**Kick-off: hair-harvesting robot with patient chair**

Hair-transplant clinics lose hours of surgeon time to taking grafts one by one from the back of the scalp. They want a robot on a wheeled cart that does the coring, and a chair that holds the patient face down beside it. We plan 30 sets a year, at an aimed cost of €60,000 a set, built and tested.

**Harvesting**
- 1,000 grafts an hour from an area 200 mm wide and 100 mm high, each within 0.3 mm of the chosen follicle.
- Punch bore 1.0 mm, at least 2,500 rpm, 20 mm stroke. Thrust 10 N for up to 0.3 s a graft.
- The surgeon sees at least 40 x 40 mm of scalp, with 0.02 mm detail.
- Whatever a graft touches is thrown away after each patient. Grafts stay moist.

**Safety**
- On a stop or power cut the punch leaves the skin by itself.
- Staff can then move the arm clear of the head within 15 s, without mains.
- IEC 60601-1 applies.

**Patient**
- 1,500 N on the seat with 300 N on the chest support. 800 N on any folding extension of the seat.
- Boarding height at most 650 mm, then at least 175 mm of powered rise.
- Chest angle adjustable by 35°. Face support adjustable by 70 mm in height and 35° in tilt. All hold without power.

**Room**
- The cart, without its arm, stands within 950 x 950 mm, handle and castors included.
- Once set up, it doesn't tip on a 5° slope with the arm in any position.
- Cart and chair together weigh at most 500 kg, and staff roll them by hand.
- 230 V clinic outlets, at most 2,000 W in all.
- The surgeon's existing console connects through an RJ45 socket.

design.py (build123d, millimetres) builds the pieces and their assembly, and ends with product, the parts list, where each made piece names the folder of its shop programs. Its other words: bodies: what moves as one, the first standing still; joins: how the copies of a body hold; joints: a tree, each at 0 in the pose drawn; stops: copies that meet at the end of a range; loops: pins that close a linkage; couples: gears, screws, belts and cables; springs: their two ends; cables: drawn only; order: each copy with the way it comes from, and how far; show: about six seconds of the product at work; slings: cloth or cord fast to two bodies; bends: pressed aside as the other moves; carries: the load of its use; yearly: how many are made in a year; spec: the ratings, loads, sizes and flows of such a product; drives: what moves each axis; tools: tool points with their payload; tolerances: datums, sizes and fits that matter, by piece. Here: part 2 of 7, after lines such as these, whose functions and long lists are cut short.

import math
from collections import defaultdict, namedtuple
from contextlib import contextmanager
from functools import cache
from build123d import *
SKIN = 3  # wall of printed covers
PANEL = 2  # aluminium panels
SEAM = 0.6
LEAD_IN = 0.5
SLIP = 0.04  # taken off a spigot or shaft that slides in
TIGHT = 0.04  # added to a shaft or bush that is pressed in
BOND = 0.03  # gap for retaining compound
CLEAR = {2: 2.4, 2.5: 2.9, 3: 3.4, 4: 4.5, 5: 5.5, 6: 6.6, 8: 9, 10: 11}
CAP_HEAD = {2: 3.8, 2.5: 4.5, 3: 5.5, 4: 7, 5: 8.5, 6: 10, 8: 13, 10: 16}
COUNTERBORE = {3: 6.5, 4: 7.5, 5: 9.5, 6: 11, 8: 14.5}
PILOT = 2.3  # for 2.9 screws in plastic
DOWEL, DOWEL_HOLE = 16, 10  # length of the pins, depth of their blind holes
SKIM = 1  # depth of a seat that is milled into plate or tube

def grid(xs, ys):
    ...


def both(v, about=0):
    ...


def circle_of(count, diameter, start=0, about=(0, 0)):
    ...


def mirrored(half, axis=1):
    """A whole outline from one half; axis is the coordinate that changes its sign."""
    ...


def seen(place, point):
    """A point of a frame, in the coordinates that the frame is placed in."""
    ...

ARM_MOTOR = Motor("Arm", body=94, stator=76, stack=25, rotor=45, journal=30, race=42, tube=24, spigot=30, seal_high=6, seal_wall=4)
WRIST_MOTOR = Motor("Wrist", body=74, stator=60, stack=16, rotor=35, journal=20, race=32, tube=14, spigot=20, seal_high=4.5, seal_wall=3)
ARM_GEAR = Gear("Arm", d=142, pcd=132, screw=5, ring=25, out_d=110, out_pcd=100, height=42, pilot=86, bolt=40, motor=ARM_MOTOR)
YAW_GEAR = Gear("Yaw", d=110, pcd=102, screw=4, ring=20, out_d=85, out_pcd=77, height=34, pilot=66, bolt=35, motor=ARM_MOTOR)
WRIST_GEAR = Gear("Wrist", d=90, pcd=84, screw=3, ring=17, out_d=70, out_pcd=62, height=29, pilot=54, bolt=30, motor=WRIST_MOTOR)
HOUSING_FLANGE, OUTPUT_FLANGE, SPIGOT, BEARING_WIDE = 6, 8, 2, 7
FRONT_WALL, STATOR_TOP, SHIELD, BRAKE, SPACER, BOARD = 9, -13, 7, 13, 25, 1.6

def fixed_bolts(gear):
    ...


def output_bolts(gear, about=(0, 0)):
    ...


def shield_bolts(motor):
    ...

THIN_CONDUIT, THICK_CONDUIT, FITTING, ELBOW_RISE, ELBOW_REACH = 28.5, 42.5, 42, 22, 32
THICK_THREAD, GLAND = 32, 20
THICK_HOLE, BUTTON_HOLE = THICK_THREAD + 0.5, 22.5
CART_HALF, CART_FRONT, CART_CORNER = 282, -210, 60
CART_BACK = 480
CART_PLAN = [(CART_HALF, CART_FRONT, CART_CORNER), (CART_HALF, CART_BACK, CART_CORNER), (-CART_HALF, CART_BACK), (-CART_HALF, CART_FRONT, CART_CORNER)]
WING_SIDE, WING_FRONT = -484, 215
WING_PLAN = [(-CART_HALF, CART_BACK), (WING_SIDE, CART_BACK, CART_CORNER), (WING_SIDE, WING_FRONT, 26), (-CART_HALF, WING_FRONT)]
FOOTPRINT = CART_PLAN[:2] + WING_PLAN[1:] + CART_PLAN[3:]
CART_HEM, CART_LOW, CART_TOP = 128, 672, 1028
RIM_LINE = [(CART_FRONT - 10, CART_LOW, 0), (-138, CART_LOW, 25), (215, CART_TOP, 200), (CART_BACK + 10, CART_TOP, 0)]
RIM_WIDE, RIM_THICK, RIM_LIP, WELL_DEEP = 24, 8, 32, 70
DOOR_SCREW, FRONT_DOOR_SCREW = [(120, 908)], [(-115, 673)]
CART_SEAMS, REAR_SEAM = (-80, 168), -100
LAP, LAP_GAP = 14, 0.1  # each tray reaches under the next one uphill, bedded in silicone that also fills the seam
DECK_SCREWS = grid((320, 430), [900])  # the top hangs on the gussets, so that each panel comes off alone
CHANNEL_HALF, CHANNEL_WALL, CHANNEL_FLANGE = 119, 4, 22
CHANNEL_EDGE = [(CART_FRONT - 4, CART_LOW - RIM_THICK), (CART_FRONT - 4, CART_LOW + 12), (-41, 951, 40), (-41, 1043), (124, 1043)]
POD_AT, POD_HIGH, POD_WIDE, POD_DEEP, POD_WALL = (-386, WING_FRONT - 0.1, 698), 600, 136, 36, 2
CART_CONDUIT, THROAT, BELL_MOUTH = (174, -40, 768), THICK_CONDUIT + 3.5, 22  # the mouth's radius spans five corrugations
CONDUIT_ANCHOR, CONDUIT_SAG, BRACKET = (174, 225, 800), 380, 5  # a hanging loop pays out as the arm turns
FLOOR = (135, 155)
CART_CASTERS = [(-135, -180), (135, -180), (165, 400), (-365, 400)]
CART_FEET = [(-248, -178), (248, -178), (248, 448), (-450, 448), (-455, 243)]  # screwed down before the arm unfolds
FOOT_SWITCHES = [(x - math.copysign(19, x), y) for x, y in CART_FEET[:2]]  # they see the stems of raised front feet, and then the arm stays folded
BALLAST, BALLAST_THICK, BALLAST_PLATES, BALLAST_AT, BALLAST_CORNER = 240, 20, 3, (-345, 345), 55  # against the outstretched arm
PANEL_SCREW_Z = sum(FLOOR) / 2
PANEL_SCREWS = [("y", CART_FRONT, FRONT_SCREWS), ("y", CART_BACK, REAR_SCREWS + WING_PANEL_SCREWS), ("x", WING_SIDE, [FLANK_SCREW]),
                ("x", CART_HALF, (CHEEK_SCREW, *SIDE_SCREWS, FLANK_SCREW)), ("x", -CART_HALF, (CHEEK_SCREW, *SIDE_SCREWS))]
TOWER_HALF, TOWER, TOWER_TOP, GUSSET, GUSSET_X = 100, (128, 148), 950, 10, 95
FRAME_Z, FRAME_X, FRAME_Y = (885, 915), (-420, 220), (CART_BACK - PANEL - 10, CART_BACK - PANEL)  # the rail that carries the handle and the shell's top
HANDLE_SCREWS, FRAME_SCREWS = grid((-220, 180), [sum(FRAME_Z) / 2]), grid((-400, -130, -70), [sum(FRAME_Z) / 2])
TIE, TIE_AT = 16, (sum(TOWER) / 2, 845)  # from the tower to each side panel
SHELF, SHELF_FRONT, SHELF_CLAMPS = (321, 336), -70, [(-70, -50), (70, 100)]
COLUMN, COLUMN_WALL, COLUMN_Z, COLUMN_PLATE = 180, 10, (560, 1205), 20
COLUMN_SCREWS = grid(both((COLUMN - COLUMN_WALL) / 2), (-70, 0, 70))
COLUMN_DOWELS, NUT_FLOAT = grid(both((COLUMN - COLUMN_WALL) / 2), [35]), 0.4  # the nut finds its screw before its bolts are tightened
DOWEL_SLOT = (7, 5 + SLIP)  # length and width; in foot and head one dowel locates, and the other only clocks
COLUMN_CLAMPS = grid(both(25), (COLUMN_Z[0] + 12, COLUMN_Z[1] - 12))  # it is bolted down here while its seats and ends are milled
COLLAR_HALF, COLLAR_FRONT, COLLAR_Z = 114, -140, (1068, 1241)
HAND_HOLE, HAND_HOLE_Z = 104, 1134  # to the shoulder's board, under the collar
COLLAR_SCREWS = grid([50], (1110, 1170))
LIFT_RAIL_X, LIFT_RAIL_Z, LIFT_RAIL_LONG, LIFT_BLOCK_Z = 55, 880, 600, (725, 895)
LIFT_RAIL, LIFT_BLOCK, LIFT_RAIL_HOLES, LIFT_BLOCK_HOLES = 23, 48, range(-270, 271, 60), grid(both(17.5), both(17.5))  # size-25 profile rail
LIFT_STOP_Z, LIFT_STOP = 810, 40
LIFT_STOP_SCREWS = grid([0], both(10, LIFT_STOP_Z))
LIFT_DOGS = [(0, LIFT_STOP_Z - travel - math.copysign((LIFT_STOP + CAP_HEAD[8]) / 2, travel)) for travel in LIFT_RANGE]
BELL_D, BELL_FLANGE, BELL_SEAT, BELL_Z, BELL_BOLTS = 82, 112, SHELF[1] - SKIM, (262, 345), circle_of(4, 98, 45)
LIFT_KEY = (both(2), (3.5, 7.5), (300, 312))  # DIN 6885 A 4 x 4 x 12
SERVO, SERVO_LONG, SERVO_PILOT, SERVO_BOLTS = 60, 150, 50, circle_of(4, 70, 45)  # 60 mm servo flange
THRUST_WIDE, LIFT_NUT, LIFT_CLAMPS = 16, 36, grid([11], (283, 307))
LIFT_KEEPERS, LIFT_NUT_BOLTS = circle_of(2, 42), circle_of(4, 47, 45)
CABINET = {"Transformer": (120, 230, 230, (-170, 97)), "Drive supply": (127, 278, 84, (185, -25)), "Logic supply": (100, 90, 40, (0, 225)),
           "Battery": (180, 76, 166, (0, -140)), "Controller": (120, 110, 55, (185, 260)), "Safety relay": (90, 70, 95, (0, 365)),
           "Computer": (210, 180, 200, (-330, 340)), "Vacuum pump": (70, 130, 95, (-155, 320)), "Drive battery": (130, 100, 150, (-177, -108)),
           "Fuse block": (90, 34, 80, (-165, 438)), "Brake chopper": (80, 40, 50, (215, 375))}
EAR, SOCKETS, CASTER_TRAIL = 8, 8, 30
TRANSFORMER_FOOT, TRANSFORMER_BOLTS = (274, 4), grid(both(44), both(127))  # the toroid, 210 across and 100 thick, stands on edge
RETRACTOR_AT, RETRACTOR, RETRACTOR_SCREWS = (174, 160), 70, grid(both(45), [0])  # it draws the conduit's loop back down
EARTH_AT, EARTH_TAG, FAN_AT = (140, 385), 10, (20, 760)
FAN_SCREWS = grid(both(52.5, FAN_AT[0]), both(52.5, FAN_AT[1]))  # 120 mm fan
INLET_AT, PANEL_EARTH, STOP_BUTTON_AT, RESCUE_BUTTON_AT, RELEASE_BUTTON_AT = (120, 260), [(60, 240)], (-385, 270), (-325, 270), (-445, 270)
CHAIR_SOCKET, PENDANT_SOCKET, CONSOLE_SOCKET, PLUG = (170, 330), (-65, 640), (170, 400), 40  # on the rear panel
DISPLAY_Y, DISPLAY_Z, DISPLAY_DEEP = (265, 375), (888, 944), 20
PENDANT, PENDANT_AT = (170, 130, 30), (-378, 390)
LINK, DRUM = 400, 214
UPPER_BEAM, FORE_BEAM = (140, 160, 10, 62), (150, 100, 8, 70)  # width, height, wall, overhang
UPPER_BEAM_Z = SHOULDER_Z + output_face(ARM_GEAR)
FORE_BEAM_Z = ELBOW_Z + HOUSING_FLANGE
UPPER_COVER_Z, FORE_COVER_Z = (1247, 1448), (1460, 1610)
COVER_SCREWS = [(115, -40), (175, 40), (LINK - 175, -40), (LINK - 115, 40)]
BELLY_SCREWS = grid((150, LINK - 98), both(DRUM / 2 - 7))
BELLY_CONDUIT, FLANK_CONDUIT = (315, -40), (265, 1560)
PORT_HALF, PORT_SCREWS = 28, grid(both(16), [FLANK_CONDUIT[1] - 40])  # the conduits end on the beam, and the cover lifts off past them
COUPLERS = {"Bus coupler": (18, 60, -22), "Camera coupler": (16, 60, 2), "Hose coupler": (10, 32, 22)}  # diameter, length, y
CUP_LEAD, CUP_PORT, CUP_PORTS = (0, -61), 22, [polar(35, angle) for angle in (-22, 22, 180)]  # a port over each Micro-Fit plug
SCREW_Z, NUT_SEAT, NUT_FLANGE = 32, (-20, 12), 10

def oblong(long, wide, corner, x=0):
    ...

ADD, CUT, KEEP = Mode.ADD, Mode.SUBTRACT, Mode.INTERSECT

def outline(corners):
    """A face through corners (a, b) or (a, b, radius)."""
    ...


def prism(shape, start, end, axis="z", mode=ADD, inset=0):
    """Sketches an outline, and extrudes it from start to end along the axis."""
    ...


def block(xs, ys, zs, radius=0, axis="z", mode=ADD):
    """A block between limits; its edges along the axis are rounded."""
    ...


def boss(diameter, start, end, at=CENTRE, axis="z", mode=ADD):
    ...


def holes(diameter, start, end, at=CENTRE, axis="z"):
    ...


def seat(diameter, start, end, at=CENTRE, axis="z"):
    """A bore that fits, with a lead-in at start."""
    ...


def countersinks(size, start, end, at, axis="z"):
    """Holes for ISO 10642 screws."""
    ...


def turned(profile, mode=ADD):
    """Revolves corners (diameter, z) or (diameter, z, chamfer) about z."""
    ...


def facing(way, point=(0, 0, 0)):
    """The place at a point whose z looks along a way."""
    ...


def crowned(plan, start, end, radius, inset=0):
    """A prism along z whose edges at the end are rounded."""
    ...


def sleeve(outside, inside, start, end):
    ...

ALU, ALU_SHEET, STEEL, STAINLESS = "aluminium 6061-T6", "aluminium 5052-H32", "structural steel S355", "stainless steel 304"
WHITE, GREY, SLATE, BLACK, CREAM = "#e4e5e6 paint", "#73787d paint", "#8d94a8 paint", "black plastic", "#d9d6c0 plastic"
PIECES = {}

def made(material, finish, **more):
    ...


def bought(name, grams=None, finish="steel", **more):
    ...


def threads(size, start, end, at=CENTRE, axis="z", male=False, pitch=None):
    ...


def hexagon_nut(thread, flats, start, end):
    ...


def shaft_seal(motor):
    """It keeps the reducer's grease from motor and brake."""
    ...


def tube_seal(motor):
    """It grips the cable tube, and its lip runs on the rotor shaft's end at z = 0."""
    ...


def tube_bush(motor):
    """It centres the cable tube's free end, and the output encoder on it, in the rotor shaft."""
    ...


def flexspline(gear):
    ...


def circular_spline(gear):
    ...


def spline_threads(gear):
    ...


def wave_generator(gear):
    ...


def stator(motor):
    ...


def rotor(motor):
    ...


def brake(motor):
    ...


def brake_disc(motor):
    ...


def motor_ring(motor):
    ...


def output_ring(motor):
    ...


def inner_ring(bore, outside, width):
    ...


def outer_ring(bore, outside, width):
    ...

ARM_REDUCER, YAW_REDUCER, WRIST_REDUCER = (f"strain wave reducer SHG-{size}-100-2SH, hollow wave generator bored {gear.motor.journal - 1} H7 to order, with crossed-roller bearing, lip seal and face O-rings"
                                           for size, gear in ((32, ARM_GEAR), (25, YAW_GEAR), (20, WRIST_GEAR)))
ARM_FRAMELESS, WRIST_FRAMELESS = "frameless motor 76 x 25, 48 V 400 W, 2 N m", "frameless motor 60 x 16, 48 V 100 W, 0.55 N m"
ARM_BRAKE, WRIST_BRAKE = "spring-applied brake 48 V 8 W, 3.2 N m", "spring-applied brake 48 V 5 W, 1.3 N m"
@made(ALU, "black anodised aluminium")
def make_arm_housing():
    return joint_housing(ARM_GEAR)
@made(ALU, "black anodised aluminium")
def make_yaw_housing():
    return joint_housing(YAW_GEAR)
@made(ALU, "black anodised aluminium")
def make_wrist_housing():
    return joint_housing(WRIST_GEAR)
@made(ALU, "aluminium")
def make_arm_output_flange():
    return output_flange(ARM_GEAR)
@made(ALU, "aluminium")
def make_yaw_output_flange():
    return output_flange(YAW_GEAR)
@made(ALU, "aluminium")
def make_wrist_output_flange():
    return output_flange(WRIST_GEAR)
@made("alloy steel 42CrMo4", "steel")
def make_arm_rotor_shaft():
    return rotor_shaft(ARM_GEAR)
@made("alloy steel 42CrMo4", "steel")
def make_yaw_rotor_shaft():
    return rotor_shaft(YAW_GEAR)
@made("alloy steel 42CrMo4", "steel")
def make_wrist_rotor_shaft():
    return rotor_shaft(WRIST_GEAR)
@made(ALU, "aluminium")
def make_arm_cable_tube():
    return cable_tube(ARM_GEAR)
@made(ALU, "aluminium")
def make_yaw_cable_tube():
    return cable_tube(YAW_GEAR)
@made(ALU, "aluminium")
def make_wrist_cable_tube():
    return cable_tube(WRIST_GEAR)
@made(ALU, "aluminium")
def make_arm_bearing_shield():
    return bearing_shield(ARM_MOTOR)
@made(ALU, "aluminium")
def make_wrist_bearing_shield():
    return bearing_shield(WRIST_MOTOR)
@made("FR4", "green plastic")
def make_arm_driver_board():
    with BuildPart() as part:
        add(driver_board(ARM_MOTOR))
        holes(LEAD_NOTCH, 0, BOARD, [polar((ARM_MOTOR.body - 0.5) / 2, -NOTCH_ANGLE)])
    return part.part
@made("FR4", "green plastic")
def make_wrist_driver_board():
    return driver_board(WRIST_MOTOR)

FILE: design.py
@made("FR4", "green plastic")
def make_needle_driver_board():
    with BuildPart() as part:
        boss(WRIST_MOTOR.body - 0.5, 0, BOARD)
        holes(3.2, 0, BOARD, shield_bolts(WRIST_MOTOR))
    return part.part


@bought(ARM_REDUCER, 1350)
def make_arm_flexspline():
    return flexspline(ARM_GEAR)


@bought(YAW_REDUCER, 600)
def make_yaw_flexspline():
    return flexspline(YAW_GEAR)


@bought(WRIST_REDUCER, 370)
def make_wrist_flexspline():
    return flexspline(WRIST_GEAR)


@bought(ARM_REDUCER, 1150, threads=spline_threads(ARM_GEAR))
def make_arm_circular_spline():
    return circular_spline(ARM_GEAR)


@bought(YAW_REDUCER, 510, threads=spline_threads(YAW_GEAR))
def make_yaw_circular_spline():
    return circular_spline(YAW_GEAR)


@bought(WRIST_REDUCER, 310, threads=spline_threads(WRIST_GEAR))
def make_wrist_circular_spline():
    return circular_spline(WRIST_GEAR)


@bought(ARM_REDUCER, 420)
def make_arm_wave_generator():
    return wave_generator(ARM_GEAR)


@bought(YAW_REDUCER, 200)
def make_yaw_wave_generator():
    return wave_generator(YAW_GEAR)


@bought(WRIST_REDUCER, 130)
def make_wrist_wave_generator():
    return wave_generator(WRIST_GEAR)


@bought(ARM_FRAMELESS, 500, "copper")
def make_arm_stator():
    return stator(ARM_MOTOR)


@bought(WRIST_FRAMELESS, 200, "copper")
def make_wrist_stator():
    return stator(WRIST_MOTOR)


@bought(ARM_FRAMELESS, 170)
def make_arm_rotor():
    return rotor(ARM_MOTOR)


@bought(WRIST_FRAMELESS, 62)
def make_wrist_rotor():
    return rotor(WRIST_MOTOR)


@bought(ARM_BRAKE, 280, "blackened steel")
def make_arm_brake():
    return brake(ARM_MOTOR)


@bought(WRIST_BRAKE, 150, "blackened steel")
def make_wrist_brake():
    return brake(WRIST_MOTOR)


@bought(ARM_BRAKE, 45)
def make_arm_brake_disc():
    return brake_disc(ARM_MOTOR)


@bought(WRIST_BRAKE, 28)
def make_wrist_brake_disc():
    return brake_disc(WRIST_MOTOR)


@bought("magnetic encoder ring, motor side, bore 28", 14, "blackened steel")
def make_arm_motor_encoder():
    return motor_ring(ARM_MOTOR)


@bought("magnetic encoder ring, motor side, bore 18", 14, "blackened steel")
def make_wrist_motor_encoder():
    return motor_ring(WRIST_MOTOR)


@bought("magnetic absolute encoder ring, output side, bore 24", 7, "blackened steel")
def make_arm_output_encoder():
    return output_ring(ARM_MOTOR)


@bought("magnetic absolute encoder ring, output side, bore 14", 7, "blackened steel")
def make_wrist_output_encoder():
    return output_ring(WRIST_MOTOR)


@bought("cable bush 6.5 x 4.5 x 9, nylon", 0.2, BLACK)
def make_lead_bush():
    return sleeve(6.5 - SLIP, 4.5, 0, SHIELD + SPIGOT)


@bought("cable bush 22 x 20 x 6, nylon", 0.5, BLACK)
def make_cable_bush():
    return sleeve(CUP_PORT - SLIP, CUP_PORT - 2, 0, 6)


@bought("radial shaft seal 30 x 38 x 4, NBR", 2, "black rubber", material="rubber NBR")
def make_arm_shaft_seal():
    return shaft_seal(ARM_MOTOR)


@bought("V-ring seal V-25A, NBR", 1, "black rubber", material="rubber NBR")
def make_arm_tube_seal():
    return tube_seal(ARM_MOTOR)


@bought("thin-wall plain bush 24 x 25 x 8, PTFE on bronze mesh", 1, "bronze")
def make_arm_tube_bush():
    return tube_bush(ARM_MOTOR)


@bought("radial shaft seal 20 x 28 x 4, NBR", 2, "black rubber", material="rubber NBR")
def make_wrist_shaft_seal():
    return shaft_seal(WRIST_MOTOR)


@bought("V-ring seal V-14A, NBR", 1, "black rubber", material="rubber NBR")
def make_wrist_tube_seal():
    return tube_seal(WRIST_MOTOR)


@bought("thin-wall plain bush 14 x 15 x 8, PTFE on bronze mesh", 1, "bronze")
def make_wrist_tube_bush():
    return tube_bush(WRIST_MOTOR)


def flared_bush(motor):
    bore = motor.tube - 2
    with BuildPart() as part:
        turned([(bore - 1, -6), (bore - SLIP, -6), (bore - SLIP, 0), (bore + 1.8, 0), (bore + 1.8, 1.2), (bore + 5, 1.2), (bore + 5, 4), (bore - 1, 4)])
        fillet(part.edges().group_by(Axis.Z)[-1].sort_by(SortBy.RADIUS)[0], 2.5)
    return part.part


@bought("flared cable bush for a 22 mm bore, nylon", 0.5, BLACK)
def make_arm_cable_bush():
    return flared_bush(ARM_MOTOR)


@bought("flared cable bush for a 12 mm bore, nylon", 0.4, BLACK)
def make_wrist_cable_bush():
    return flared_bush(WRIST_MOTOR)


@bought("BEARING 6806")
def make_arm_bearing_inner():
    return inner_ring(ARM_MOTOR.journal, ARM_MOTOR.race, BEARING_WIDE)


@bought("BEARING 6804")
def make_wrist_bearing_inner():
    return inner_ring(WRIST_MOTOR.journal, WRIST_MOTOR.race, BEARING_WIDE)


@bought("BEARING 6806")
def make_arm_bearing_outer():
    return outer_ring(ARM_MOTOR.journal, ARM_MOTOR.race, BEARING_WIDE)


@bought("BEARING 6804")
def make_wrist_bearing_outer():
    return outer_ring(WRIST_MOTOR.journal, WRIST_MOTOR.race, BEARING_WIDE)


@bought("hexagon spacer M3 x 25, male and female", 5, "brass", threads=threads(3, 0, -13, male=True) + threads(3, SPACER, SPACER - 8))
def make_board_spacer():
    with BuildPart() as part:
        prism(circle_of(6, 5.8), 0, SPACER)
        boss(3, -13, 0)
        holes(3, SPACER - 8, SPACER)
    return part.part


@bought("ribbed blanking plug for an 18 mm bore, head 33, polyethylene", 2, BLACK)
def make_blanking_plug():
    with BuildPart() as part:
        turned([(0, -7), (18 + TIGHT, -7, 1), (18 + TIGHT, 0), (33, 0), (33, 2, 1), (0, 2)])  # without its ribs
    return part.part


# ---------------------------------------------------------------- conduit fittings: the wall is below z = 0
def fitting(conduit, thread):
    with BuildPart() as part:
        turned([(thread - 5, -10), (thread, -10), (thread, 0), (conduit + 7, 0), (conduit + 7, FITTING - 4), (conduit + 8, FITTING - 4), (conduit + 8, FITTING, 1),
                (conduit + 1, FITTING), (conduit + 1, 8), (thread - 5, 8)])
        block(both(7), (-conduit / 2 - 4.5, -conduit / 2 - 1), (18, 32), 2, "y")
    return part.part


@bought("conduit fitting M25 x 1.5, polyamide", 30, "white plastic", threads=threads(25, 0, -10, male=True, pitch=1.5))
def make_thin_fitting():
    return fitting(THIN_CONDUIT, 25)


@bought("conduit fitting M32 x 1.5, polyamide", 30, "white plastic", threads=threads(THICK_THREAD, 0, -10, male=True, pitch=1.5))
def make_thick_fitting():
    return fitting(THICK_CONDUIT, THICK_THREAD)


@bought("locknut M25 x 1.5, polyamide", 4, "white plastic", threads=threads(25, 0, -5, pitch=1.5))
def make_thin_locknut():
    return hexagon_nut(25, 32, -5, 0)


@bought("locknut M32 x 1.5, polyamide", 4, "white plastic", threads=threads(THICK_THREAD, 0, -5, pitch=1.5))
def make_thick_locknut():
    return hexagon_nut(THICK_THREAD, 41, -5, 0)


@bought("swivel elbow conduit fitting M25 x 1.5, polyamide", 40, "white plastic", threads=threads(25, 0, -5, male=True, pitch=1.5))
def make_elbow_fitting():
    with BuildPart() as part:
        boss(THIN_CONDUIT + 5, -22, ELBOW_REACH, [(0, ELBOW_RISE)], "x")
        fillet(part.edges().sort_by(Axis.X)[0], 7)
        boss(THIN_CONDUIT + 7, ELBOW_REACH - 6, ELBOW_REACH, [(0, ELBOW_RISE)], "x")
        block((ELBOW_REACH - 22, ELBOW_REACH - 9), both(5), (ELBOW_RISE, ELBOW_RISE + THIN_CONDUIT / 2 + 3.5), 2)  # the latch
        boss(29, 0, ELBOW_RISE)
        boss(25, -5, 0)
        holes(20, -5, ELBOW_RISE)
        holes(26, -11, 12, [(0, ELBOW_RISE)], "x")
        holes(THIN_CONDUIT + 1, 12, ELBOW_REACH, [(0, ELBOW_RISE)], "x")
    return part.part


# ---------------------------------------------------------------- cart
def stand(name):
    """The level that a unit stands on."""
    return FLOOR[1] + BALLAST_PLATES * BALLAST_THICK * (name == "Computer")


def ears(name):
    _, width, _, (x, y) = CABINET[name]
    return [(x + a, y + b) for a, b in TRANSFORMER_BOLTS] if name == "Transformer" else grid([x], both(width / 2 + EAR, y))


@made(STEEL, GREY)
def make_cart_floor():
    with BuildPart() as part:
        prism(FOOTPRINT, *FLOOR, inset=PANEL)
        block(both(68), (-70, 70), FLOOR, 20, mode=CUT)  # the lift motor comes out downward
        holes(12, *FLOOR, CART_CASTERS)
        holes(16, *FLOOR, CART_FEET)
        holes(3, FLOOR[1] - 10, FLOOR[1], FOOT_SWITCHES)
        holes(5, FLOOR[1] - 14, FLOOR[1], [ear for name in CABINET if name not in ("Computer", "Transformer") for ear in ears(name)] + [EARTH_AT])
        holes(5, FLOOR[1] - 14, FLOOR[1], [seen(Pos(*RETRACTOR_AT), at)[:2] for at in RETRACTOR_SCREWS])
        holes(8, *FLOOR, ears("Transformer"))
        for axis, face, places in PANEL_SCREWS:
            holes(5, face, face - math.copysign(14, face), grid(places, [PANEL_SCREW_Z]), axis)
    return part.part


def tower_screws():
    return [(x + a, z + b) for x, z in grid(both(LIFT_RAIL_X), LIFT_BLOCK_Z) for a, b in LIFT_BLOCK_HOLES]


@made(STEEL, GREY)
def make_tower():
    shoulder, foot = LIFT_RAIL_X - LIFT_BLOCK / 2, LIFT_BLOCK_Z[0] - 55
    with BuildPart() as part:
        block(both(TOWER_HALF), TOWER, (FLOOR[1], TOWER_TOP))
        for xs in ((shoulder, 2 * TOWER_HALF), (-2 * TOWER_HALF, 1 - shoulder)):  # seats of the blocks; only the master pair lies against its shoulder
            block(xs, (TOWER[0], TOWER[0] + SKIM), (foot, TOWER_TOP + 20), 10, "y", CUT)
        holes(CLEAR[6], *TOWER, tower_screws() + LIFT_STOP_SCREWS, "y")
        holes(60, *TOWER, [(0, 240)], "y")
        block(both(60), TOWER, (370, 650), 30, "y", CUT)
    return part.part


@made(STEEL, GREY)
def make_tower_gusset():
    """It backs the tower up to the upper blocks, and reaches to the frame rail."""
    back, (low, high), sides = TOWER[1], FRAME_Z, both(GUSSET / 2)
    with BuildPart() as part:
        prism([(back, FLOOR[1]), (400, FLOOR[1]), (400, FLOOR[1] + 30), (270, 480, 200), (210, low, 20), (FRAME_Y[0], low), (FRAME_Y[0], high), (195, high), (165, 890), (back, 890)], *sides, "x")
        holes(130, *sides, [(240, 280)], "x")
        prism([(back + 28, 380, 15), (280, 380, 15), (240, 480, 100), (214, 660, 15), (back + 28, 660, 15)], *sides, "x", CUT)
        holes(5, *sides, DECK_SCREWS, "x")
    return part.part


@made(STEEL, GREY)
def make_frame_rail():
    with BuildPart() as part:
        block(FRAME_X, FRAME_Y, FRAME_Z)
        holes(8, *FRAME_Y, HANDLE_SCREWS, "y")
        holes(5, *FRAME_Y, FRAME_SCREWS, "y")
    return part.part


@made(STEEL, GREY)
def make_frame_tie():
    end = CART_HALF - PANEL
    with BuildPart() as part:
        block((TOWER_HALF, end), both(TIE / 2), both(TIE / 2))
        holes(5, end - 14, end, axis="x")
    return part.part


@bought("tubular push handle 25 mm, 400 between its front-mounting posts, aluminium", 420, "aluminium")
def make_push_handle():
    (left, level), (right, _) = HANDLE_SCREWS
    with BuildPart() as part:
        boss(30, 0, 72, HANDLE_SCREWS, "y")
        boss(25, left, right, [(55, level)], "x")
        holes(CLEAR[8], 0, 8, HANDLE_SCREWS, "y")
        holes(COUNTERBORE[8], 8, 72, HANDLE_SCREWS, "y")
    return part.part


@made(STEEL, GREY)
def make_shelf_leg():
    with BuildPart() as part:
        block(both(GUSSET / 2), (SHELF_FRONT + 10, SHELF_FRONT + 70), (FLOOR[1], SHELF[0]))
    return part.part


@made(STEEL, GREY)
def make_drive_shelf():
    with BuildPart() as part:
        block(both(TOWER_HALF), (SHELF_FRONT, TOWER[0]), SHELF)
        holes(BELL_FLANGE + 4, BELL_SEAT, SHELF[1])
        seat(BELL_D, BELL_SEAT, SHELF[0])
        holes(6, *SHELF, BELL_BOLTS)
        holes(CLEAR[6], *SHELF, SHELF_CLAMPS)  # for the milling fixture
    return part.part


@made(ALU, "aluminium")
def make_bell_housing():
    low, top = BELL_Z
    with BuildPart() as part:
        turned([(SERVO_PILOT, low, LEAD_IN), (BELL_D - SLIP, low, 1), (BELL_D - SLIP, BELL_SEAT), (BELL_FLANGE, BELL_SEAT), (BELL_FLANGE, top, LEAD_IN), (35 + BOND, top, LEAD_IN),
                (35 + BOND, top - THRUST_WIDE), (29, top - THRUST_WIDE), (29, top - 24), (SERVO_PILOT, top - 24)])
        holes(CLEAR[6], BELL_SEAT, top, BELL_BOLTS)
        holes(5, low, low + 12, SERVO_BOLTS)
        holes(5, top - 12, top, LIFT_KEEPERS)
        holes(10, 0, BELL_D / 2, LIFT_CLAMPS, "y")  # a driver reaches both clamp screws of the coupling
    return part.part


LIFT_SERVO = "servo motor 60 mm, 48 V 600 W, 1.9 N m, with keyed shaft, brake, multiturn encoder and driver"
LIFT_BALL_SCREW = "ball screw 20 x 5 with flange nut, machined end with keyway"
LIFT_GUIDE = "profile rail guide size 25, 600 long, with two blocks"
LIFT_THRUST = "double-row angular-contact bearing 3202, 15 x 35"


@bought(LIFT_SERVO, 2100, "black paint")
def make_lift_motor():
    top = BELL_Z[0]
    with BuildPart() as part:
        block(both(SERVO / 2), both(SERVO / 2), (top - SERVO_LONG, top), 6)
        boss(SERVO_PILOT - SLIP, top, top + 3)
        holes(CLEAR[5], top - 7, top, SERVO_BOLTS)
        holes(15, top - SERVO_LONG, top - 7, SERVO_BOLTS)
        holes(14.1, top - 40, top + 3)
        block(both(12), (SERVO / 2, SERVO / 2 + 9), (top - 32, top - 12), 2, "y")
    return part.part


@bought(LIFT_SERVO, 84)
def make_lift_motor_shaft():
    with BuildPart() as part:
        boss(14, BELL_Z[0] - 39.9, BELL_Z[0] + 30)
        block(both(2.5), (4, 9), (BELL_Z[0] + 13, BELL_Z[0] + 29), 2.5, "y")  # its key, DIN 6885 A 5 x 5 x 16
    return part.part


def slit(screws, start, end):
    """Slits a hub toward +x, for M3 screws across the slit."""
    block((0, 30), both(0.6), (start, end), mode=CUT)
    holes(3, -20, 0, screws, "y")
    holes(CLEAR[3], 0, 3, screws, "y")
    holes(6, 3, 20, screws, "y")


def coupling(outside, first, second, start, end, screws):
    middle = (start + end) / 2
    with BuildPart() as part:
        turned([(second, start), (outside, start, 1), (outside, middle - 2), (outside - 4, middle - 2), (outside - 4, middle + 2), (outside, middle + 2), (outside, end, 1), (second, end)])
        holes(first, start, middle)
        slit(screws[:1], start, middle - 2)
        slit(screws[1:], middle + 2, end)
    return part.part


def ball_nut(screw, body, flange, flats, long, size, bolts):
    """Its flange lies below z = 0."""
    with BuildPart() as part:
        boss(flange, -NUT_FLANGE, 0)
        block(both(flats / 2), both(flange), (-NUT_FLANGE, 0), mode=KEEP)
        boss(body - SLIP, 0, long)
        holes(screw + 0.1, -NUT_FLANGE, long)
        holes(CLEAR[size], -NUT_FLANGE, 0, bolts)
    return part.part


@bought(LIFT_BALL_SCREW, 950)
def make_lift_screw():
    seat = BELL_Z[1]
    with BuildPart() as part:
        turned([(0, 298), (12, 298, LEAD_IN), (12, seat - 26), (15, seat - 26), (15, seat), (20, seat), (20, 730, 1), (0, 730)])
        block(*LIFT_KEY, 2, "y", CUT)
    return part.part


@bought("parallel key DIN 6885 A 4 x 4 x 12", 1.4)
def make_lift_key():
    with BuildPart() as part:
        block(*LIFT_KEY, 2, "y")
    return part.part


PIECES["Lift screw"]["threads"] = threads(15, BELL_Z[1] - 14, BELL_Z[1] - 26, male=True, pitch=1)


def rail(long, wide, high, size, seat, places):
    with BuildPart() as part:
        prism(mirrored([(wide / 2, 0), (wide / 2, 0.4 * high), (0.4 * wide, 0.5 * high), (0.4 * wide, 0.65 * high), (wide / 2, 0.75 * high), (wide / 2, high)], 0), *long, "x")
        holes(CLEAR[size], 0, high, places)
        holes(CAP_HEAD[size] + 0.6, seat, high, places)
    return part.part


def rail_block(long, wide, zs, rail_wide, rail_high, size, deep, places):
    with BuildPart() as part:
        block(both(long / 2), both(wide / 2), zs)
        block(both(long / 2), both(rail_wide / 2 + 0.03), (0, rail_high + 0.03), mode=CUT)
        for side in (-1, 1):
            block(both(long / 2), (side * (0.4 * rail_wide + 0.03), side * 0.6 * rail_wide), (0.5 * rail_high, 0.65 * rail_high))
        holes(size, zs[1] - deep, zs[1], places)
    return part.part


@bought("clamping disc coupling 34 x 38, bores 14 and 12 with keyways", 80, "aluminium", threads=threads(3, -0.6, -9, LIFT_CLAMPS, "y"))
def make_lift_coupling():
    """Keyed to both shafts, so that the motor's brake holds the column even if a clamp slackens."""
    low, middle, top = 276, 295, 314
    with BuildPart() as part:
        add(coupling(34, 14, 12, low, top, LIFT_CLAMPS))
        block(both(2.5), (0, 9.3), (low, middle), mode=CUT)
        block(LIFT_KEY[0], (0, 7.8), (middle, top), mode=CUT)
    return part.part


@bought(LIFT_BALL_SCREW, 400)
def make_lift_nut():
    return ball_nut(20, LIFT_NUT, 58, 44, 41, 6, LIFT_NUT_BOLTS)


@bought("bearing locknut M15 x 1", 10, threads=threads(15, 0, 8, pitch=1))
def make_lift_locknut():
    return sleeve(21, 15, 0, 8)


@bought(LIFT_THRUST, 22)
def make_lift_bearing_inner():
    return inner_ring(15, 35, THRUST_WIDE)


@bought(LIFT_THRUST, 48)
def make_lift_bearing_outer():
    return outer_ring(15, 35, THRUST_WIDE)


@bought(LIFT_GUIDE, 1930)
def make_lift_rail():
    return rail(both(LIFT_RAIL_LONG / 2), LIFT_RAIL, 22, 6, 13, grid(LIFT_RAIL_HOLES, [0]))


@bought(LIFT_GUIDE, 510, threads=threads(6, 40, 32, LIFT_BLOCK_HOLES))
def make_lift_block():
    return rail_block(84, LIFT_BLOCK, (5.5, 40), LIFT_RAIL, 22, 6, 8, LIFT_BLOCK_HOLES)


@made(ALU, "aluminium")
def make_lift_stop():
    with BuildPart() as part:
        block(both(10), (COLUMN / 2 + 2, TOWER[0]), both(LIFT_STOP / 2, LIFT_STOP_Z))
        holes(6, TOWER[0] - 14, TOWER[0], LIFT_STOP_SCREWS, "y")
    return part.part

@made(ALU, "#101216 paint")
def make_column():
    half, inside = COLUMN / 2, COLUMN / 2 - COLUMN_WALL
    with BuildPart() as part:
        block(both(half), both(half), COLUMN_Z, COLUMN_WALL)
        block(both(inside), both(inside), COLUMN_Z, mode=CUT)
        for side in (-1, 1):  # the rails' seats, each with a shoulder on its inner side
            block((side * (LIFT_RAIL_X - LIFT_RAIL / 2), side * half), (half - SKIM, half), COLUMN_Z, mode=CUT)
        holes(6, COLUMN_Z[0], COLUMN_Z[0] + 18, COLUMN_SCREWS)
        holes(6, COLUMN_Z[1] - 18, COLUMN_Z[1], COLUMN_SCREWS)
        holes(5, COLUMN_Z[0], COLUMN_Z[0] + DOWEL_HOLE, COLUMN_DOWELS)
        holes(5, COLUMN_Z[1] - DOWEL_HOLE, COLUMN_Z[1], COLUMN_DOWELS)
        holes(6, inside, half, grid(both(LIFT_RAIL_X), [LIFT_RAIL_Z + z for z in LIFT_RAIL_HOLES]), "y")
        holes(8, inside, half, LIFT_DOGS, "y")
        holes(4, -half, half, COLLAR_SCREWS, "x")
        holes(CLEAR[6], -half, half, COLUMN_CLAMPS, "y")
        holes(HAND_HOLE, -half, -inside, [(0, HAND_HOLE_Z)], "y")
    return part.part


def column_plate(face, inward):
    """The face that lies on the column has a reamed hole for one dowel, and for the other a slot that points at it."""
    block(both(COLUMN / 2 + 3), both(COLUMN / 2), (0, COLUMN_PLATE), COLUMN_WALL)
    holes(CLEAR[6], 0, COLUMN_PLATE, COLUMN_SCREWS)
    holes(5, 0, COLUMN_PLATE, COLUMN_DOWELS[:1])
    mouth = Plane(facing(inward, (*COLUMN_DOWELS[1], face)))
    for wider, deep, taper in ((0, DOWEL_HOLE, 0), (2 * LEAD_IN, LEAD_IN, 45)):
        with BuildSketch(mouth) as slot:
            SlotOverall(*(size + wider for size in DOWEL_SLOT))
        extrude(slot.sketch, deep, taper=taper, mode=CUT)


@made(ALU, "aluminium")
def make_column_foot():
    with BuildPart() as part:
        column_plate(COLUMN_PLATE, "-z")
        seat(LIFT_NUT + NUT_FLOAT, 0, COLUMN_PLATE)
        holes(6, 0, COLUMN_PLATE, LIFT_NUT_BOLTS)
    return part.part


@made(ALU, "aluminium")
def make_column_head():
    with BuildPart() as part:
        column_plate(0, "+z")
        seat(ARM_MOTOR.body, COLUMN_PLATE, 0)
        holes(ARM_GEAR.screw, 0, COLUMN_PLATE, fixed_bolts(ARM_GEAR))
    return part.part


@made("PA12", WHITE)
def make_column_collar():
    half = COLUMN / 2
    with BuildPart() as part:
        plan = mirrored([(COLLAR_HALF, half + SKIN), (COLLAR_HALF, COLLAR_FRONT, 16)], 0)
        prism(plan, *COLLAR_Z)
        prism(plan, COLLAR_Z[0] + SKIN, COLLAR_Z[1], mode=CUT, inset=SKIN)
        boss(16, -COLLAR_HALF, COLLAR_HALF, COLLAR_SCREWS, "x")
        block(both(half), (-half - SEAM, half + SKIN), COLLAR_Z, mode=CUT)
        block(both(half + 4), (0, half + SKIN), (COLUMN_Z[1] - 1, COLLAR_Z[1]), mode=CUT)
        holes(CLEAR[4], -COLLAR_HALF, COLLAR_HALF, COLLAR_SCREWS, "x")
        for side in (-1, 1):
            holes(9, side * (half + 4), side * COLLAR_HALF, COLLAR_SCREWS, "x")
    return part.part


def under_rim(first, second):
    """The side view of all that lies between two depths under the cart's rim."""
    return [(y, z - first, r) for y, z, r in RIM_LINE] + [(y, z - second, r) for y, z, r in RIM_LINE[::-1]]


def wall(plan, outer, inner, low, high):
    with BuildPart() as part:
        prism(plan, low, high, inset=outer)
        if inner:
            prism(plan, low, high, mode=CUT, inset=inner)
    return part.part


def panel(plan, xs, ys, sloped=True):
    """Adds a stretch of the cart's wall."""
    add(wall(plan, 0, PANEL, CART_HEM, CART_TOP - RIM_THICK))
    block(xs, ys, (0, CART_TOP), mode=KEEP)
    if sloped:
        prism(under_rim(RIM_THICK, CART_TOP), WING_SIDE, CART_HALF, "x", KEEP)
    for axis, face, places in PANEL_SCREWS:
        holes(CLEAR[5] + 1, face - 3, face + 3, grid(places, [PANEL_SCREW_Z]), axis)
    holes(CLEAR[5] + 1, *both(3, CART_HALF), [TIE_AT], "x")
    holes(CLEAR[5] + 1, *both(3, CART_BACK), FRAME_SCREWS, "y")
    holes(CLEAR[8] + 1, *both(3, CART_BACK), HANDLE_SCREWS, "y")


@made(ALU_SHEET, WHITE)
def make_front_panel():
    with BuildPart() as part:
        panel(CART_PLAN, both(CART_HALF), (CART_FRONT, CART_SEAMS[0] - SEAM))
        holes(CLEAR[3], *both(CART_HALF), FRONT_DOOR_SCREW, "x")
    return part.part


@made(ALU_SHEET, WHITE)
def make_side_panel():
    with BuildPart() as part:
        panel(CART_PLAN, (0, CART_HALF), (CART_SEAMS[0] + SEAM, WING_FRONT - SEAM))
        holes(CLEAR[3], CART_HALF - PANEL, CART_HALF, DOOR_SCREW, "x")
    return part.part


@made(ALU_SHEET, WHITE)
def make_rear_panel():
    with BuildPart() as part:
        panel(CART_PLAN, (REAR_SEAM + SEAM, CART_HALF), (WING_FRONT + SEAM, CART_BACK))
        block(both(14, INLET_AT[0]), both(3, CART_BACK), both(24, INLET_AT[1]), mode=CUT)
        holes(CLEAR[3], *both(3, CART_BACK), grid(both(20, INLET_AT[0]), [INLET_AT[1]]), "y")
        holes(CLEAR[4], *both(3, CART_BACK), FAN_SCREWS, "y")
        holes(CLEAR[5], *both(3, CART_BACK), PANEL_EARTH, "y")
        holes(BUTTON_HOLE, *both(3, CART_BACK), [CHAIR_SOCKET, PENDANT_SOCKET, CONSOLE_SOCKET], "y")
        for z in range(-42, 43, 12):
            block(both(45, FAN_AT[0]), both(3, CART_BACK), both(3, FAN_AT[1] + z), 3, "y", CUT)
    return part.part


@made(ALU_SHEET, WHITE)
def make_wing_panel():
    with BuildPart() as part:
        panel(FOOTPRINT, (WING_SIDE, REAR_SEAM - SEAM), (WING_FRONT, CART_BACK), sloped=False)
        block((-CART_HALF - SEAM, 0), both(5, WING_FRONT), (0, CART_TOP), mode=CUT)
        for z in range(200, 300, 12):
            block(both(70, -300), both(3, CART_BACK), both(3, z), 3, "y", CUT)
        block(both(3, WING_SIDE), DISPLAY_Y, DISPLAY_Z, 3, "x", CUT)
    return part.part


@bought("status display 4.3 inch, USB, with self-adhesive bezel", 120, BLACK)
def make_status_display():
    (front, back), (low, top) = DISPLAY_Y, DISPLAY_Z
    with BuildPart() as part:
        block((WING_SIDE - 2, WING_SIDE), (front - 4, back + 4), (low - 4, top + 4), 4, "x")
        block((WING_SIDE, WING_SIDE + DISPLAY_DEEP), (front + 0.5, back - 0.5), (low + 0.5, top - 0.5), 3, "x")
    return part.part


def layer(plan, outer, inner, first, second):
    """What lies between two insets of a plan and two depths under the rim."""
    with BuildPart() as part:
        add(wall(plan, outer, inner, 0, CART_TOP))
        prism(under_rim(first, second), *both(CART_HALF), "x", KEEP)
    return part.part


@cache
def cart_top():
    """Rim, lip, well and the coaming round the column as one solid."""
    coaming = CHANNEL_HALF + CHANNEL_WALL
    opening = mirrored([(coaming + SKIN, CART_FRONT + PANEL + SKIN), (coaming + SKIN, CART_SEAMS[1] - 5)], 0)
    layers = [(CART_PLAN, 0, RIM_WIDE, 0, RIM_THICK - 0.3), (CART_PLAN, PANEL, PANEL + SKIN, 2, RIM_LIP), (CART_PLAN, RIM_WIDE - SKIN, RIM_WIDE, 2, WELL_DEEP + 2),
              (CART_PLAN, RIM_WIDE - SKIN, 0, WELL_DEEP, WELL_DEEP + 4), (opening, 0, 0, 2, WELL_DEEP + 2)]
    with BuildPart() as part:
        for sizes in layers:
            add(layer(*sizes))
        block(both(coaming), (CART_FRONT, CART_SEAMS[1] - 5 - SKIN), (0, CART_TOP), mode=CUT)
    return part.part


def lining(xs, ys, gap):
    """A stretch of the skin that follows the trays' underside at that gap."""
    side, floor, rim = RIM_WIDE - SKIN, WELL_DEEP + 4, RIM_THICK - 0.3
    with BuildPart() as part:
        add(layer(CART_PLAN, side - SKIN, 0, floor + gap, floor + 4))
        add(layer(CART_PLAN, side - SKIN, side - gap, rim + gap, floor + 2))
        add(layer(CART_PLAN, PANEL + SKIN + 1, side - 1, rim + gap, rim + 4))
        block(xs, ys, (0, CART_TOP), mode=KEEP)
    return part.part


def tray(side, bay):
    """Adds one side of the top, between two seams."""
    seams = (CART_FRONT - 1, *CART_SEAMS, CART_BACK + 1)
    add(cart_top())
    block((side * SEAM / 2, side * (CART_HALF + 1)), (seams[bay] + SEAM, seams[bay + 1] - SEAM), (0, CART_TOP + 1), mode=KEEP)
    if bay < 2:
        seam, xs = seams[bay + 1], (side * SEAM / 2 - LAP if bay else side * (CHANNEL_HALF + CHANNEL_WALL), side * CART_HALF)
        add(lining(xs, (seam - 8, seam + LAP), LAP_GAP))
        add(lining((side * abs(xs[0]), xs[1]), (seam - 8, seam - SEAM), -1))
        lip, screw = (side * (CART_HALF - PANEL), side * (CART_HALF - 13)), DOOR_SCREW if bay else FRONT_DOOR_SCREW
        boss(9, *lip, screw, "x")
        holes(PILOT, *lip, screw, "x")
    else:
        (front, level), (back, _), flank = *DECK_SCREWS, GUSSET_X + GUSSET / 2
        block((side * flank, side * (flank + 8)), (front - 12, back + 12), (level - 12, CART_TOP - WELL_DEEP - 1))
        holes(CLEAR[5] + 1, side * flank, side * (flank + 8), DECK_SCREWS, "x")
    if bay == 2 and side > 0:
        ys = (seams[bay] + LAP + SEAM, CART_BACK)
        add(lining((-LAP, 8), ys, LAP_GAP))
        add(lining((SEAM / 2, 8), ys, -1))


def plain_tray(side, bay):
    with BuildPart() as part:
        tray(side, bay)
    return part.part


@made("PA12", WHITE)
def make_left_front_rim():
    return plain_tray(-1, 0)


@made("PA12", WHITE)
def make_right_front_rim():
    return plain_tray(1, 0)


@made("PA12", WHITE)
def make_left_deck():
    return plain_tray(-1, 2)


@made("PA12", WHITE)
def make_right_deck():
    return plain_tray(1, 2)


@made("PA12", WHITE)
def make_left_well():
    return plain_tray(-1, 1)


def bell_mouth():
    """The conduit slides through it on curves alone, whichever way it is drawn."""
    throat, waist = THROAT / 2, FITTING - BELL_MOUTH
    lip = throat + BELL_MOUTH
    with BuildPart() as part:
        with BuildSketch(Plane.XZ):
            add(outline([(30, -30), (throat, 0, 100), (throat, FITTING, BELL_MOUTH), (lip + 2, FITTING, 2), (lip + 2, FITTING - 5, 2), (32, waist, 20), (32, 0), (31, 0), (31, -30)]))
        revolve(axis=Axis.Z)
    return part.part


@made("PA12", WHITE)
def make_right_well():
    *at, top = CART_CONDUIT
    with BuildPart() as stub:
        boss(64, 600, top, [at])
        prism(under_rim(-50, WELL_DEEP + 2), *both(CART_HALF), "x", KEEP)
    with BuildPart() as part:
        tray(1, 1)
        add(stub.part)
        holes(58, 600, top, [at])
        add(Pos(*CART_CONDUIT) * bell_mouth())
    return part.part


@made("PA12", WHITE)
def make_column_channel():
    outside, (nose, sill), (back, top) = CHANNEL_HALF + CHANNEL_WALL, CHANNEL_EDGE[0], CHANNEL_EDGE[-1]
    edge = CHANNEL_EDGE[1:4]
    with BuildPart() as part:
        prism(CHANNEL_EDGE + [(back, 880), (-90, sill)], -outside, outside, "x")
        prism(edge + [(y + 5, *rest) for y, *rest in edge[::-1]], *both(CHANNEL_HALF + CHANNEL_FLANGE), "x")
        block(both(CHANNEL_HALF), (nose, back), (sill, top), mode=CUT)
        prism([(nose, sill), (nose, sill + 18), (-COLUMN / 2 - 3, sill + 70), (-COLUMN / 2 - 3, sill + 66), (nose + 8, sill + 17), (nose + 8, sill)], *both(CHANNEL_HALF), "x")
    return part.part


def pod_body(inset):
    with BuildPart() as part:
        with BuildSketch(Plane.XY.offset(-4)):
            RectangleRounded(POD_WIDE - 2 * inset, POD_HIGH - 2 * inset, 26 - inset)
        extrude(amount=POD_DEEP + 4 - inset, taper=15)
        fillet(part.edges().group_by(Axis.Z)[-1], 8 - inset)
    return part.part


@made("ABS", WHITE)
def make_wing_pod():
    with BuildPart() as part:
        add(pod_body(0))
        add(pod_body(POD_WALL), mode=CUT)
        split(bisect_by=Plane.XY)
    return part.part


@made("PA12", WHITE)
def make_wing_cap():
    with BuildPart() as part:
        prism(WING_PLAN, CART_TOP - RIM_THICK, CART_TOP)
        prism(WING_PLAN, CART_TOP - 75, CART_TOP - RIM_THICK, inset=PANEL)
        prism(WING_PLAN, CART_TOP - 75, CART_TOP - SKIN, mode=CUT, inset=PANEL + SKIN)
        holes(BUTTON_HOLE, CART_TOP - SKIN, CART_TOP, [STOP_BUTTON_AT, RESCUE_BUTTON_AT, RELEASE_BUTTON_AT])
    return part.part


PANEL_THREAD = threads(22, 0, -12, male=True, pitch=1)


@bought("emergency stop button 22 mm, two channels, 24 V", 60, "red plastic", threads=PANEL_THREAD)
def make_stop_button():
    with BuildPart() as part:
        turned([(0, -40), (20, -40), (20, -12), (22, -12), (22, 0), (30, 0), (30, 8), (20, 8), (20, 16), (40, 16), (40, 28, 5), (0, 28)])
    return part.part


def panel_unit(front):
    """For a 22 mm hole; front: its outline above the panel."""
    with BuildPart() as part:
        turned([(0, -25), (20, -25), (20, -12), (22, -12), (22, 0), (30, 0), *front])
    return part.part


@bought("guarded hold-to-run push button 22 mm, two channels, 24 V", 35, "green plastic", threads=PANEL_THREAD)
def make_rescue_button():
    return panel_unit([(30, 12, 1), (24, 12), (24, 8), (0, 8)])


@bought("guarded hold-to-run push button 22 mm, two poles, 48 V 2 A", 35, "yellow plastic", threads=PANEL_THREAD)
def make_release_button():
    return panel_unit([(30, 12, 1), (24, 12), (24, 8), (0, 8)])


@bought("keyed 12-pole panel socket 22 mm with its locking plug, 24 V", 55, BLACK, threads=PANEL_THREAD)
def make_link_socket():
    return panel_unit([(30, 4), (24, 4), (24, 24), (12, PLUG), (0, PLUG)])


@bought("RJ45 panel socket 22 mm, isolated", 25, BLACK, threads=PANEL_THREAD)
def make_console_socket():
    with BuildPart() as part:
        add(panel_unit([(30, 5, 1), (0, 5)]))
        block(both(6), both(4), (-10, 5), mode=CUT)  # RJ45
    return part.part


@bought("hand-held pendant 24 V 8 W with touch screen, enabling switch and two-channel stop button", 750, "grey plastic")
def make_pendant():
    long, wide, high = PENDANT
    with BuildPart() as part:
        add(crowned(oblong(long, wide, 20), 0, high, 6))
        block((12 - long / 2, long / 2 - 50), both(wide / 2 - 22), (high - 1, high), 3, mode=CUT)
        boss(16, high, high + 6, [(long / 2 - 26, 0)])
        boss(32, high + 6, high + 16, [(long / 2 - 26, 0)])
    return part.part


@bought("mains inlet IEC C14 with switch, 10 A fuses and filter, 230 V", 120, BLACK, threads=threads(3, 0, 8, grid(both(20), [0]), "y"))
def make_mains_inlet():
    with BuildPart() as part:
        block(both(25), (0, 8), both(28), 3, "y")
        block(both(13.5), (-45, 0), both(23.5))
        block(both(11), (-9, 8), (-20, -2), 2, "y", CUT)
        holes(3, 0, 8, grid(both(20), [0]), "y")
    return part.part


@bought("fan 120 x 25, 24 V 3 W", 160, BLACK, threads=threads(4, 0, -25, FAN_SCREWS, "y"))
def make_cart_fan():
    with BuildPart() as part:
        block(both(60, FAN_AT[0]), (-25, 0), both(60, FAN_AT[1]), 6, "y")
        holes(114, -25, 0, [FAN_AT], "y")
        boss(44, -24, -2, [FAN_AT], "y")
        block(both(58, FAN_AT[0]), (-24, -20), both(3, FAN_AT[1]))
        holes(4, -25, 0, FAN_SCREWS, "y")
    return part.part


def cased(long, wide, high):
    """A unit in its case, with two ears and a strip of keyed sockets on top."""
    with BuildPart() as part:
        block(both(long / 2), both(wide / 2), (0, high), 4)
        block(both(15), both(wide / 2 + 2 * EAR), (0, 3), 3)
        block(both(long / 2 - 7), both(7), (high, high + SOCKETS))
        holes(CLEAR[5], 0, 3, grid([0], both(wide / 2 + EAR)))
    return part.part


def caster_fork(high, wheel):
    """Its stem stands above z = 0."""
    axle = (-CASTER_TRAIL, wheel / 2 - high)
    with BuildPart() as part:
        prism([(24, -10), (-34, -10), (axle[0] - 14, axle[1] - 12, 10), (axle[0] + 12, axle[1] - 12, 10)], *both(20), "y")
        block(both(60), both(17), (-high, -15), mode=CUT)
        boss(52, -11, 0)
        boss(12, 0, 10)
        boss(10, *both(22), [axle], "y")
        block((-CASTER_TRAIL - wheel / 2 - 8, -30), both(13), (-15, -11), 4)
    return part.part


def caster_wheel(high, wheel):
    axle = [(-CASTER_TRAIL, wheel / 2 - high)]
    with BuildPart() as part:
        boss(wheel, *both(16), axle, "y")
        fillet(part.edges().filter_by(GeomType.CIRCLE), 8)
        holes(10.1, *both(16), axle, "y")
    return part.part


@bought("levelling foot M16, 50 mm pad", 260, threads=threads(16, 30, FLOOR[1] - 2, male=True))
def make_levelling_foot():
    with BuildPart() as part:
        turned([(0, 0), (50, 0), (50, 8), (22, 20), (16, 20), (16, FLOOR[1] - 2), (0, FLOOR[1] - 2)])
        prism(circle_of(6, 24 / math.cos(math.pi / 6)), 20, 30)
    return part.part


@bought("thin hexagon nut M16, ISO 4035", 18, threads=threads(16, 0, -8))
def make_foot_locknut():
    return hexagon_nut(16, 24, -8, 0)


@bought("locking swivel castor 100 mm, M12 stem", 520, threads=threads(12, 0, 10, male=True))
def make_cart_castor():
    return caster_fork(FLOOR[0], 100)


@bought("locking swivel castor 100 mm, M12 stem", 260, "grey plastic")
def make_cart_wheel():
    return caster_wheel(FLOOR[0], 100)


@bought("ring nut M22 x 1", 3, BLACK, threads=threads(22, 0, -5, pitch=1))
def make_stop_button_nut():
    return sleeve(30, 22, -5, 0)


@bought("medical isolation transformer 230 V 2000 VA, toroid in an upright case", 15000, "grey paint")
def make_transformer():
    (thick, wide, high, _), (long, foot) = CABINET["Transformer"], TRANSFORMER_FOOT
    with BuildPart() as part:
        block(both(thick / 2), both(wide / 2), (0, high), 4)
        block(both(thick / 2), both(long / 2), (0, foot), 6)
        block(both(28), both(7), (high, high + SOCKETS))
        holes(CLEAR[8], 0, foot, TRANSFORMER_BOLTS)
    return part.part


@bought("spring retractor 20 N, 0.8 m cord with conduit clip", 320, BLACK)
def make_retractor():
    with BuildPart() as part:
        block(both(53), both(14), (0, 3), 4)
        block(both(20), both(11), (0, RETRACTOR / 2))
        boss(RETRACTOR, *both(13), [(0, RETRACTOR / 2 + 5)], "y")
        holes(CLEAR[5], 0, 3, RETRACTOR_SCREWS)
    return part.part


@bought("power supply 48 V 32 A 1500 W, with adjustable current limit, set to 27 A", 3000, "aluminium")
def make_drive_supply():
    return cased(*CABINET["Drive supply"][:3])


@bought("power supply 24 V 10 A with battery charger", 500, "aluminium")
def make_logic_supply():
    return cased(*CABINET["Logic supply"][:3])


@bought("sealed lead battery 24 V 9 Ah with fuse", 5600, BLACK)
def make_battery():
    return cased(*CABINET["Battery"][:3])


@bought("DC backup unit 48 V, 40 A for a minute, with sealed lead battery, charger, fuse and a second output fused at 1 A", 5200, BLACK)
def make_drive_battery():
    return cased(*CABINET["Drive battery"][:3])


@bought("fuse and terminal block 48 V, four ways, each a 16 A time-lag fuse and through terminals for a CAN pair and its screen", 250, "grey plastic")
def make_fuse_block():
    return cased(*CABINET["Fuse block"][:3])


@bought("brake chopper 48 V with 100 W resistor and thermal cut-out", 350, "aluminium")
def make_brake_chopper():
    return cased(*CABINET["Brake chopper"][:3])


@bought("motion controller 24 V 15 W, CANopen master with four isolated, terminated channels", 600, "grey plastic")
def make_controller():
    return cased(*CABINET["Controller"][:3])


@bought("safety relay 24 V with two 48 V 80 A contactors, a rescue contactor and a two-channel enable output", 900, "yellow plastic")
def make_safety_relay():
    return cased(*CABINET["Safety relay"][:3])


@bought("vision computer 24 V 120 W, with a 10GBASE-T port for 802.3bt PoE", 6500, "black paint")
def make_computer():
    return cased(*CABINET["Computer"][:3])


@bought("diaphragm vacuum pump 24 V 20 W, -85 kPa, with regulator and rubber mounts", 1100, "aluminium")
def make_vacuum_pump():
    return cased(*CABINET["Vacuum pump"][:3])


@bought("earth lug M5 with toothed lock ring, crimped", 2, "brass")
def make_earth_lug():
    with BuildPart() as part:
        block((-5, EARTH_TAG + 3), both(5), (0, 1), 4)
        boss(4.5, 1, 10, [(EARTH_TAG, 0)])
        holes(5.3, 0, 1)
    return part.part


@bought("ISO4032 M5")
def make_earth_nut():
    return hexagon_nut(5, 8, 0, 4.7)


@made(STEEL, GREY)
def make_ballast_plate():
    """Two corners are cut off for the stems of the feet."""
    (left, right), (front, back), cut = *(both(BALLAST / 2, middle) for middle in BALLAST_AT), BALLAST_CORNER
    with BuildPart() as part:
        prism([(left + cut, front, 10), (right, front, 30), (right, back, 30), (left + cut, back, 10), (left, back - cut, 10), (left, front + cut, 10)], 0, BALLAST_THICK)
        holes(5, 0, BALLAST_THICK, ears("Computer"))
    return part.part


@made(STEEL, GREY)
def make_conduit_bracket():
    x, y, z = CONDUIT_ANCHOR
    with BuildPart() as part:
        prism([(TOWER_HALF, TOWER[1] + 12), (x + 36, y - 36, 20), (x + 36, y + 36, 30), (x - 36, y + 36, 20), (TOWER_HALF, TOWER[1] + 62)], z, z + BRACKET)
        holes(THICK_HOLE, z, z + BRACKET, [(x, y)])
    return part.part

# ---------------------------------------------------------------- horizontal links and tilt joint
def beam(wide, high, thick, overhang):
    block((-overhang, LINK + overhang), both(wide / 2), (0, high), thick, "x")
    block((-overhang, LINK + overhang), both(wide / 2 - thick), (thick, high - thick), mode=CUT)
    holes(4, high - thick, high, COVER_SCREWS)


@made(ALU, "aluminium")
def make_upper_arm_beam():
    _, high, thick, _ = UPPER_BEAM
    with BuildPart() as part:
        beam(*UPPER_BEAM)
        for x, near, far in ((0, (0, thick), (high - thick, high)), (LINK, (high, high - thick), (0, thick))):
            seat(ARM_MOTOR.spigot, *near, [(x, 0)])
            holes(CLEAR[ARM_GEAR.screw], *near, output_bolts(ARM_GEAR, (x, 0)))
            holes(112, *far, [(x, 0)])
        holes(36, 0, thick, [BELLY_CONDUIT])
    return part.part


@made(ALU, "aluminium")
def make_forearm_beam():
    _, high, thick, _ = FORE_BEAM
    with BuildPart() as part:
        beam(*FORE_BEAM)
        for x, gear in ((0, ARM_GEAR), (LINK, YAW_GEAR)):
            seat(ARM_MOTOR.body, 0, thick, [(x, 0)])
            holes(gear.screw, 0, thick, [(x + a, b) for a, b in fixed_bolts(gear)])
        block((-50, 100), both(50), (high - thick, high), 30, mode=CUT)
        block((LINK - 100, LINK + 50), both(50), (high - thick, high), 30, mode=CUT)
        holes(25, *both(FORE_BEAM[0] / 2), [(FLANK_CONDUIT[0], FLANK_CONDUIT[1] - FORE_BEAM_Z)], "y")
        holes(4, *both(FORE_BEAM[0] / 2), [(FLANK_CONDUIT[0] + x, z - FORE_BEAM_Z) for x, z in PORT_SCREWS], "y")
    return part.part


def link_cover(zs, beam_top, far):
    """Adds the cup that covers one half of a link."""
    half = DRUM / 2
    plan = mirrored([(-half, half, half), (LINK + half, half, half)])
    for inset, mode in ((0, ADD), (SKIN, CUT)):
        add(crowned(plan, zs[0], zs[1] - inset, 10 - inset, inset), mode=mode)
    boss(14, beam_top, zs[1] - 1, COVER_SCREWS)
    countersinks(4, zs[1], beam_top, COVER_SCREWS)
    boss(10, zs[0], zs[0] + 12, BELLY_SCREWS)
    holes(PILOT, zs[0], zs[0] + 12, BELLY_SCREWS)
    block((LINK / 2 + SEAM / 2, LINK + DRUM) if far else (-DRUM, LINK / 2 - SEAM / 2), both(DRUM), zs, mode=KEEP)


def port_outline(x=0, gap=0):
    half, low = PORT_HALF + gap, FORE_COVER_Z[0]
    return [(x - half, low), (x + half, low), (x + half, FLANK_CONDUIT[1] + half, half), (x - half, FLANK_CONDUIT[1] + half, half)]


def conduit_port(hole):
    """It stands on the beam's flank, and its face fills the slot in the cover."""
    flank, face, level = FORE_BEAM[0] / 2, DRUM / 2, PORT_SCREWS[0][1]
    with BuildPart() as part:
        prism(port_outline(), flank, face, "y")
        block(both(PORT_HALF), (flank, face - SKIN), (FORE_COVER_Z[0], level - 12), mode=CUT)
        holes(2 * (PORT_HALF - SKIN), flank, face - SKIN, [(0, FLANK_CONDUIT[1])], "y")
        holes(hole, flank, face, [(0, FLANK_CONDUIT[1])], "y")
        countersinks(4, face, flank, PORT_SCREWS, "y")
    return part.part


@made("PA12", WHITE)
def make_thin_port():
    return conduit_port(25.5)


@made("PA12", WHITE)
def make_thick_port():
    return conduit_port(THICK_HOLE)


def coupler(diameter, long, y):
    with BuildPart() as part:
        boss(diameter, 0, long, [(y, 0)], "x")
        block(both(10, long / 2), both(diameter / 2 + 1, y), (0, 11), 2)
    return part.part


@bought("keyed M12 hybrid plug and socket, 48 V 16 A and a screened pair, in a self-adhesive clip", 45, BLACK)
def make_bus_coupler():
    return coupler(*COUPLERS["Bus coupler"])


@bought("M12 X-coded plug and socket, Cat 6A, in a self-adhesive clip", 40, BLACK)
def make_camera_coupler():
    return coupler(*COUPLERS["Camera coupler"])


@bought("push-in union for 4 mm hose, in a self-adhesive clip", 5, BLACK)
def make_hose_coupler():
    return coupler(*COUPLERS["Hose coupler"])


@made("PA12", WHITE)
def make_shoulder_cover():
    with BuildPart() as part:
        link_cover(UPPER_COVER_Z, UPPER_BEAM_Z + UPPER_BEAM[1], far=False)
    return part.part


@made("PA12", WHITE)
def make_lower_elbow_cover():
    with BuildPart() as part:
        link_cover(UPPER_COVER_Z, UPPER_BEAM_Z + UPPER_BEAM[1], far=True)
        holes(ARM_GEAR.out_d + 4, *UPPER_COVER_Z, [(LINK, 0)])
    return part.part


@made("PA12", WHITE)
def make_upper_elbow_cover():
    with BuildPart() as part:
        link_cover(FORE_COVER_Z, FORE_BEAM_Z + FORE_BEAM[1], far=False)
    return part.part


@made("PA12", WHITE)
def make_yaw_cover():
    with BuildPart() as part:
        link_cover(FORE_COVER_Z, FORE_BEAM_Z + FORE_BEAM[1], far=True)
        prism(port_outline(FLANK_CONDUIT[0], SEAM), *both(DRUM), "y", CUT)
    return part.part
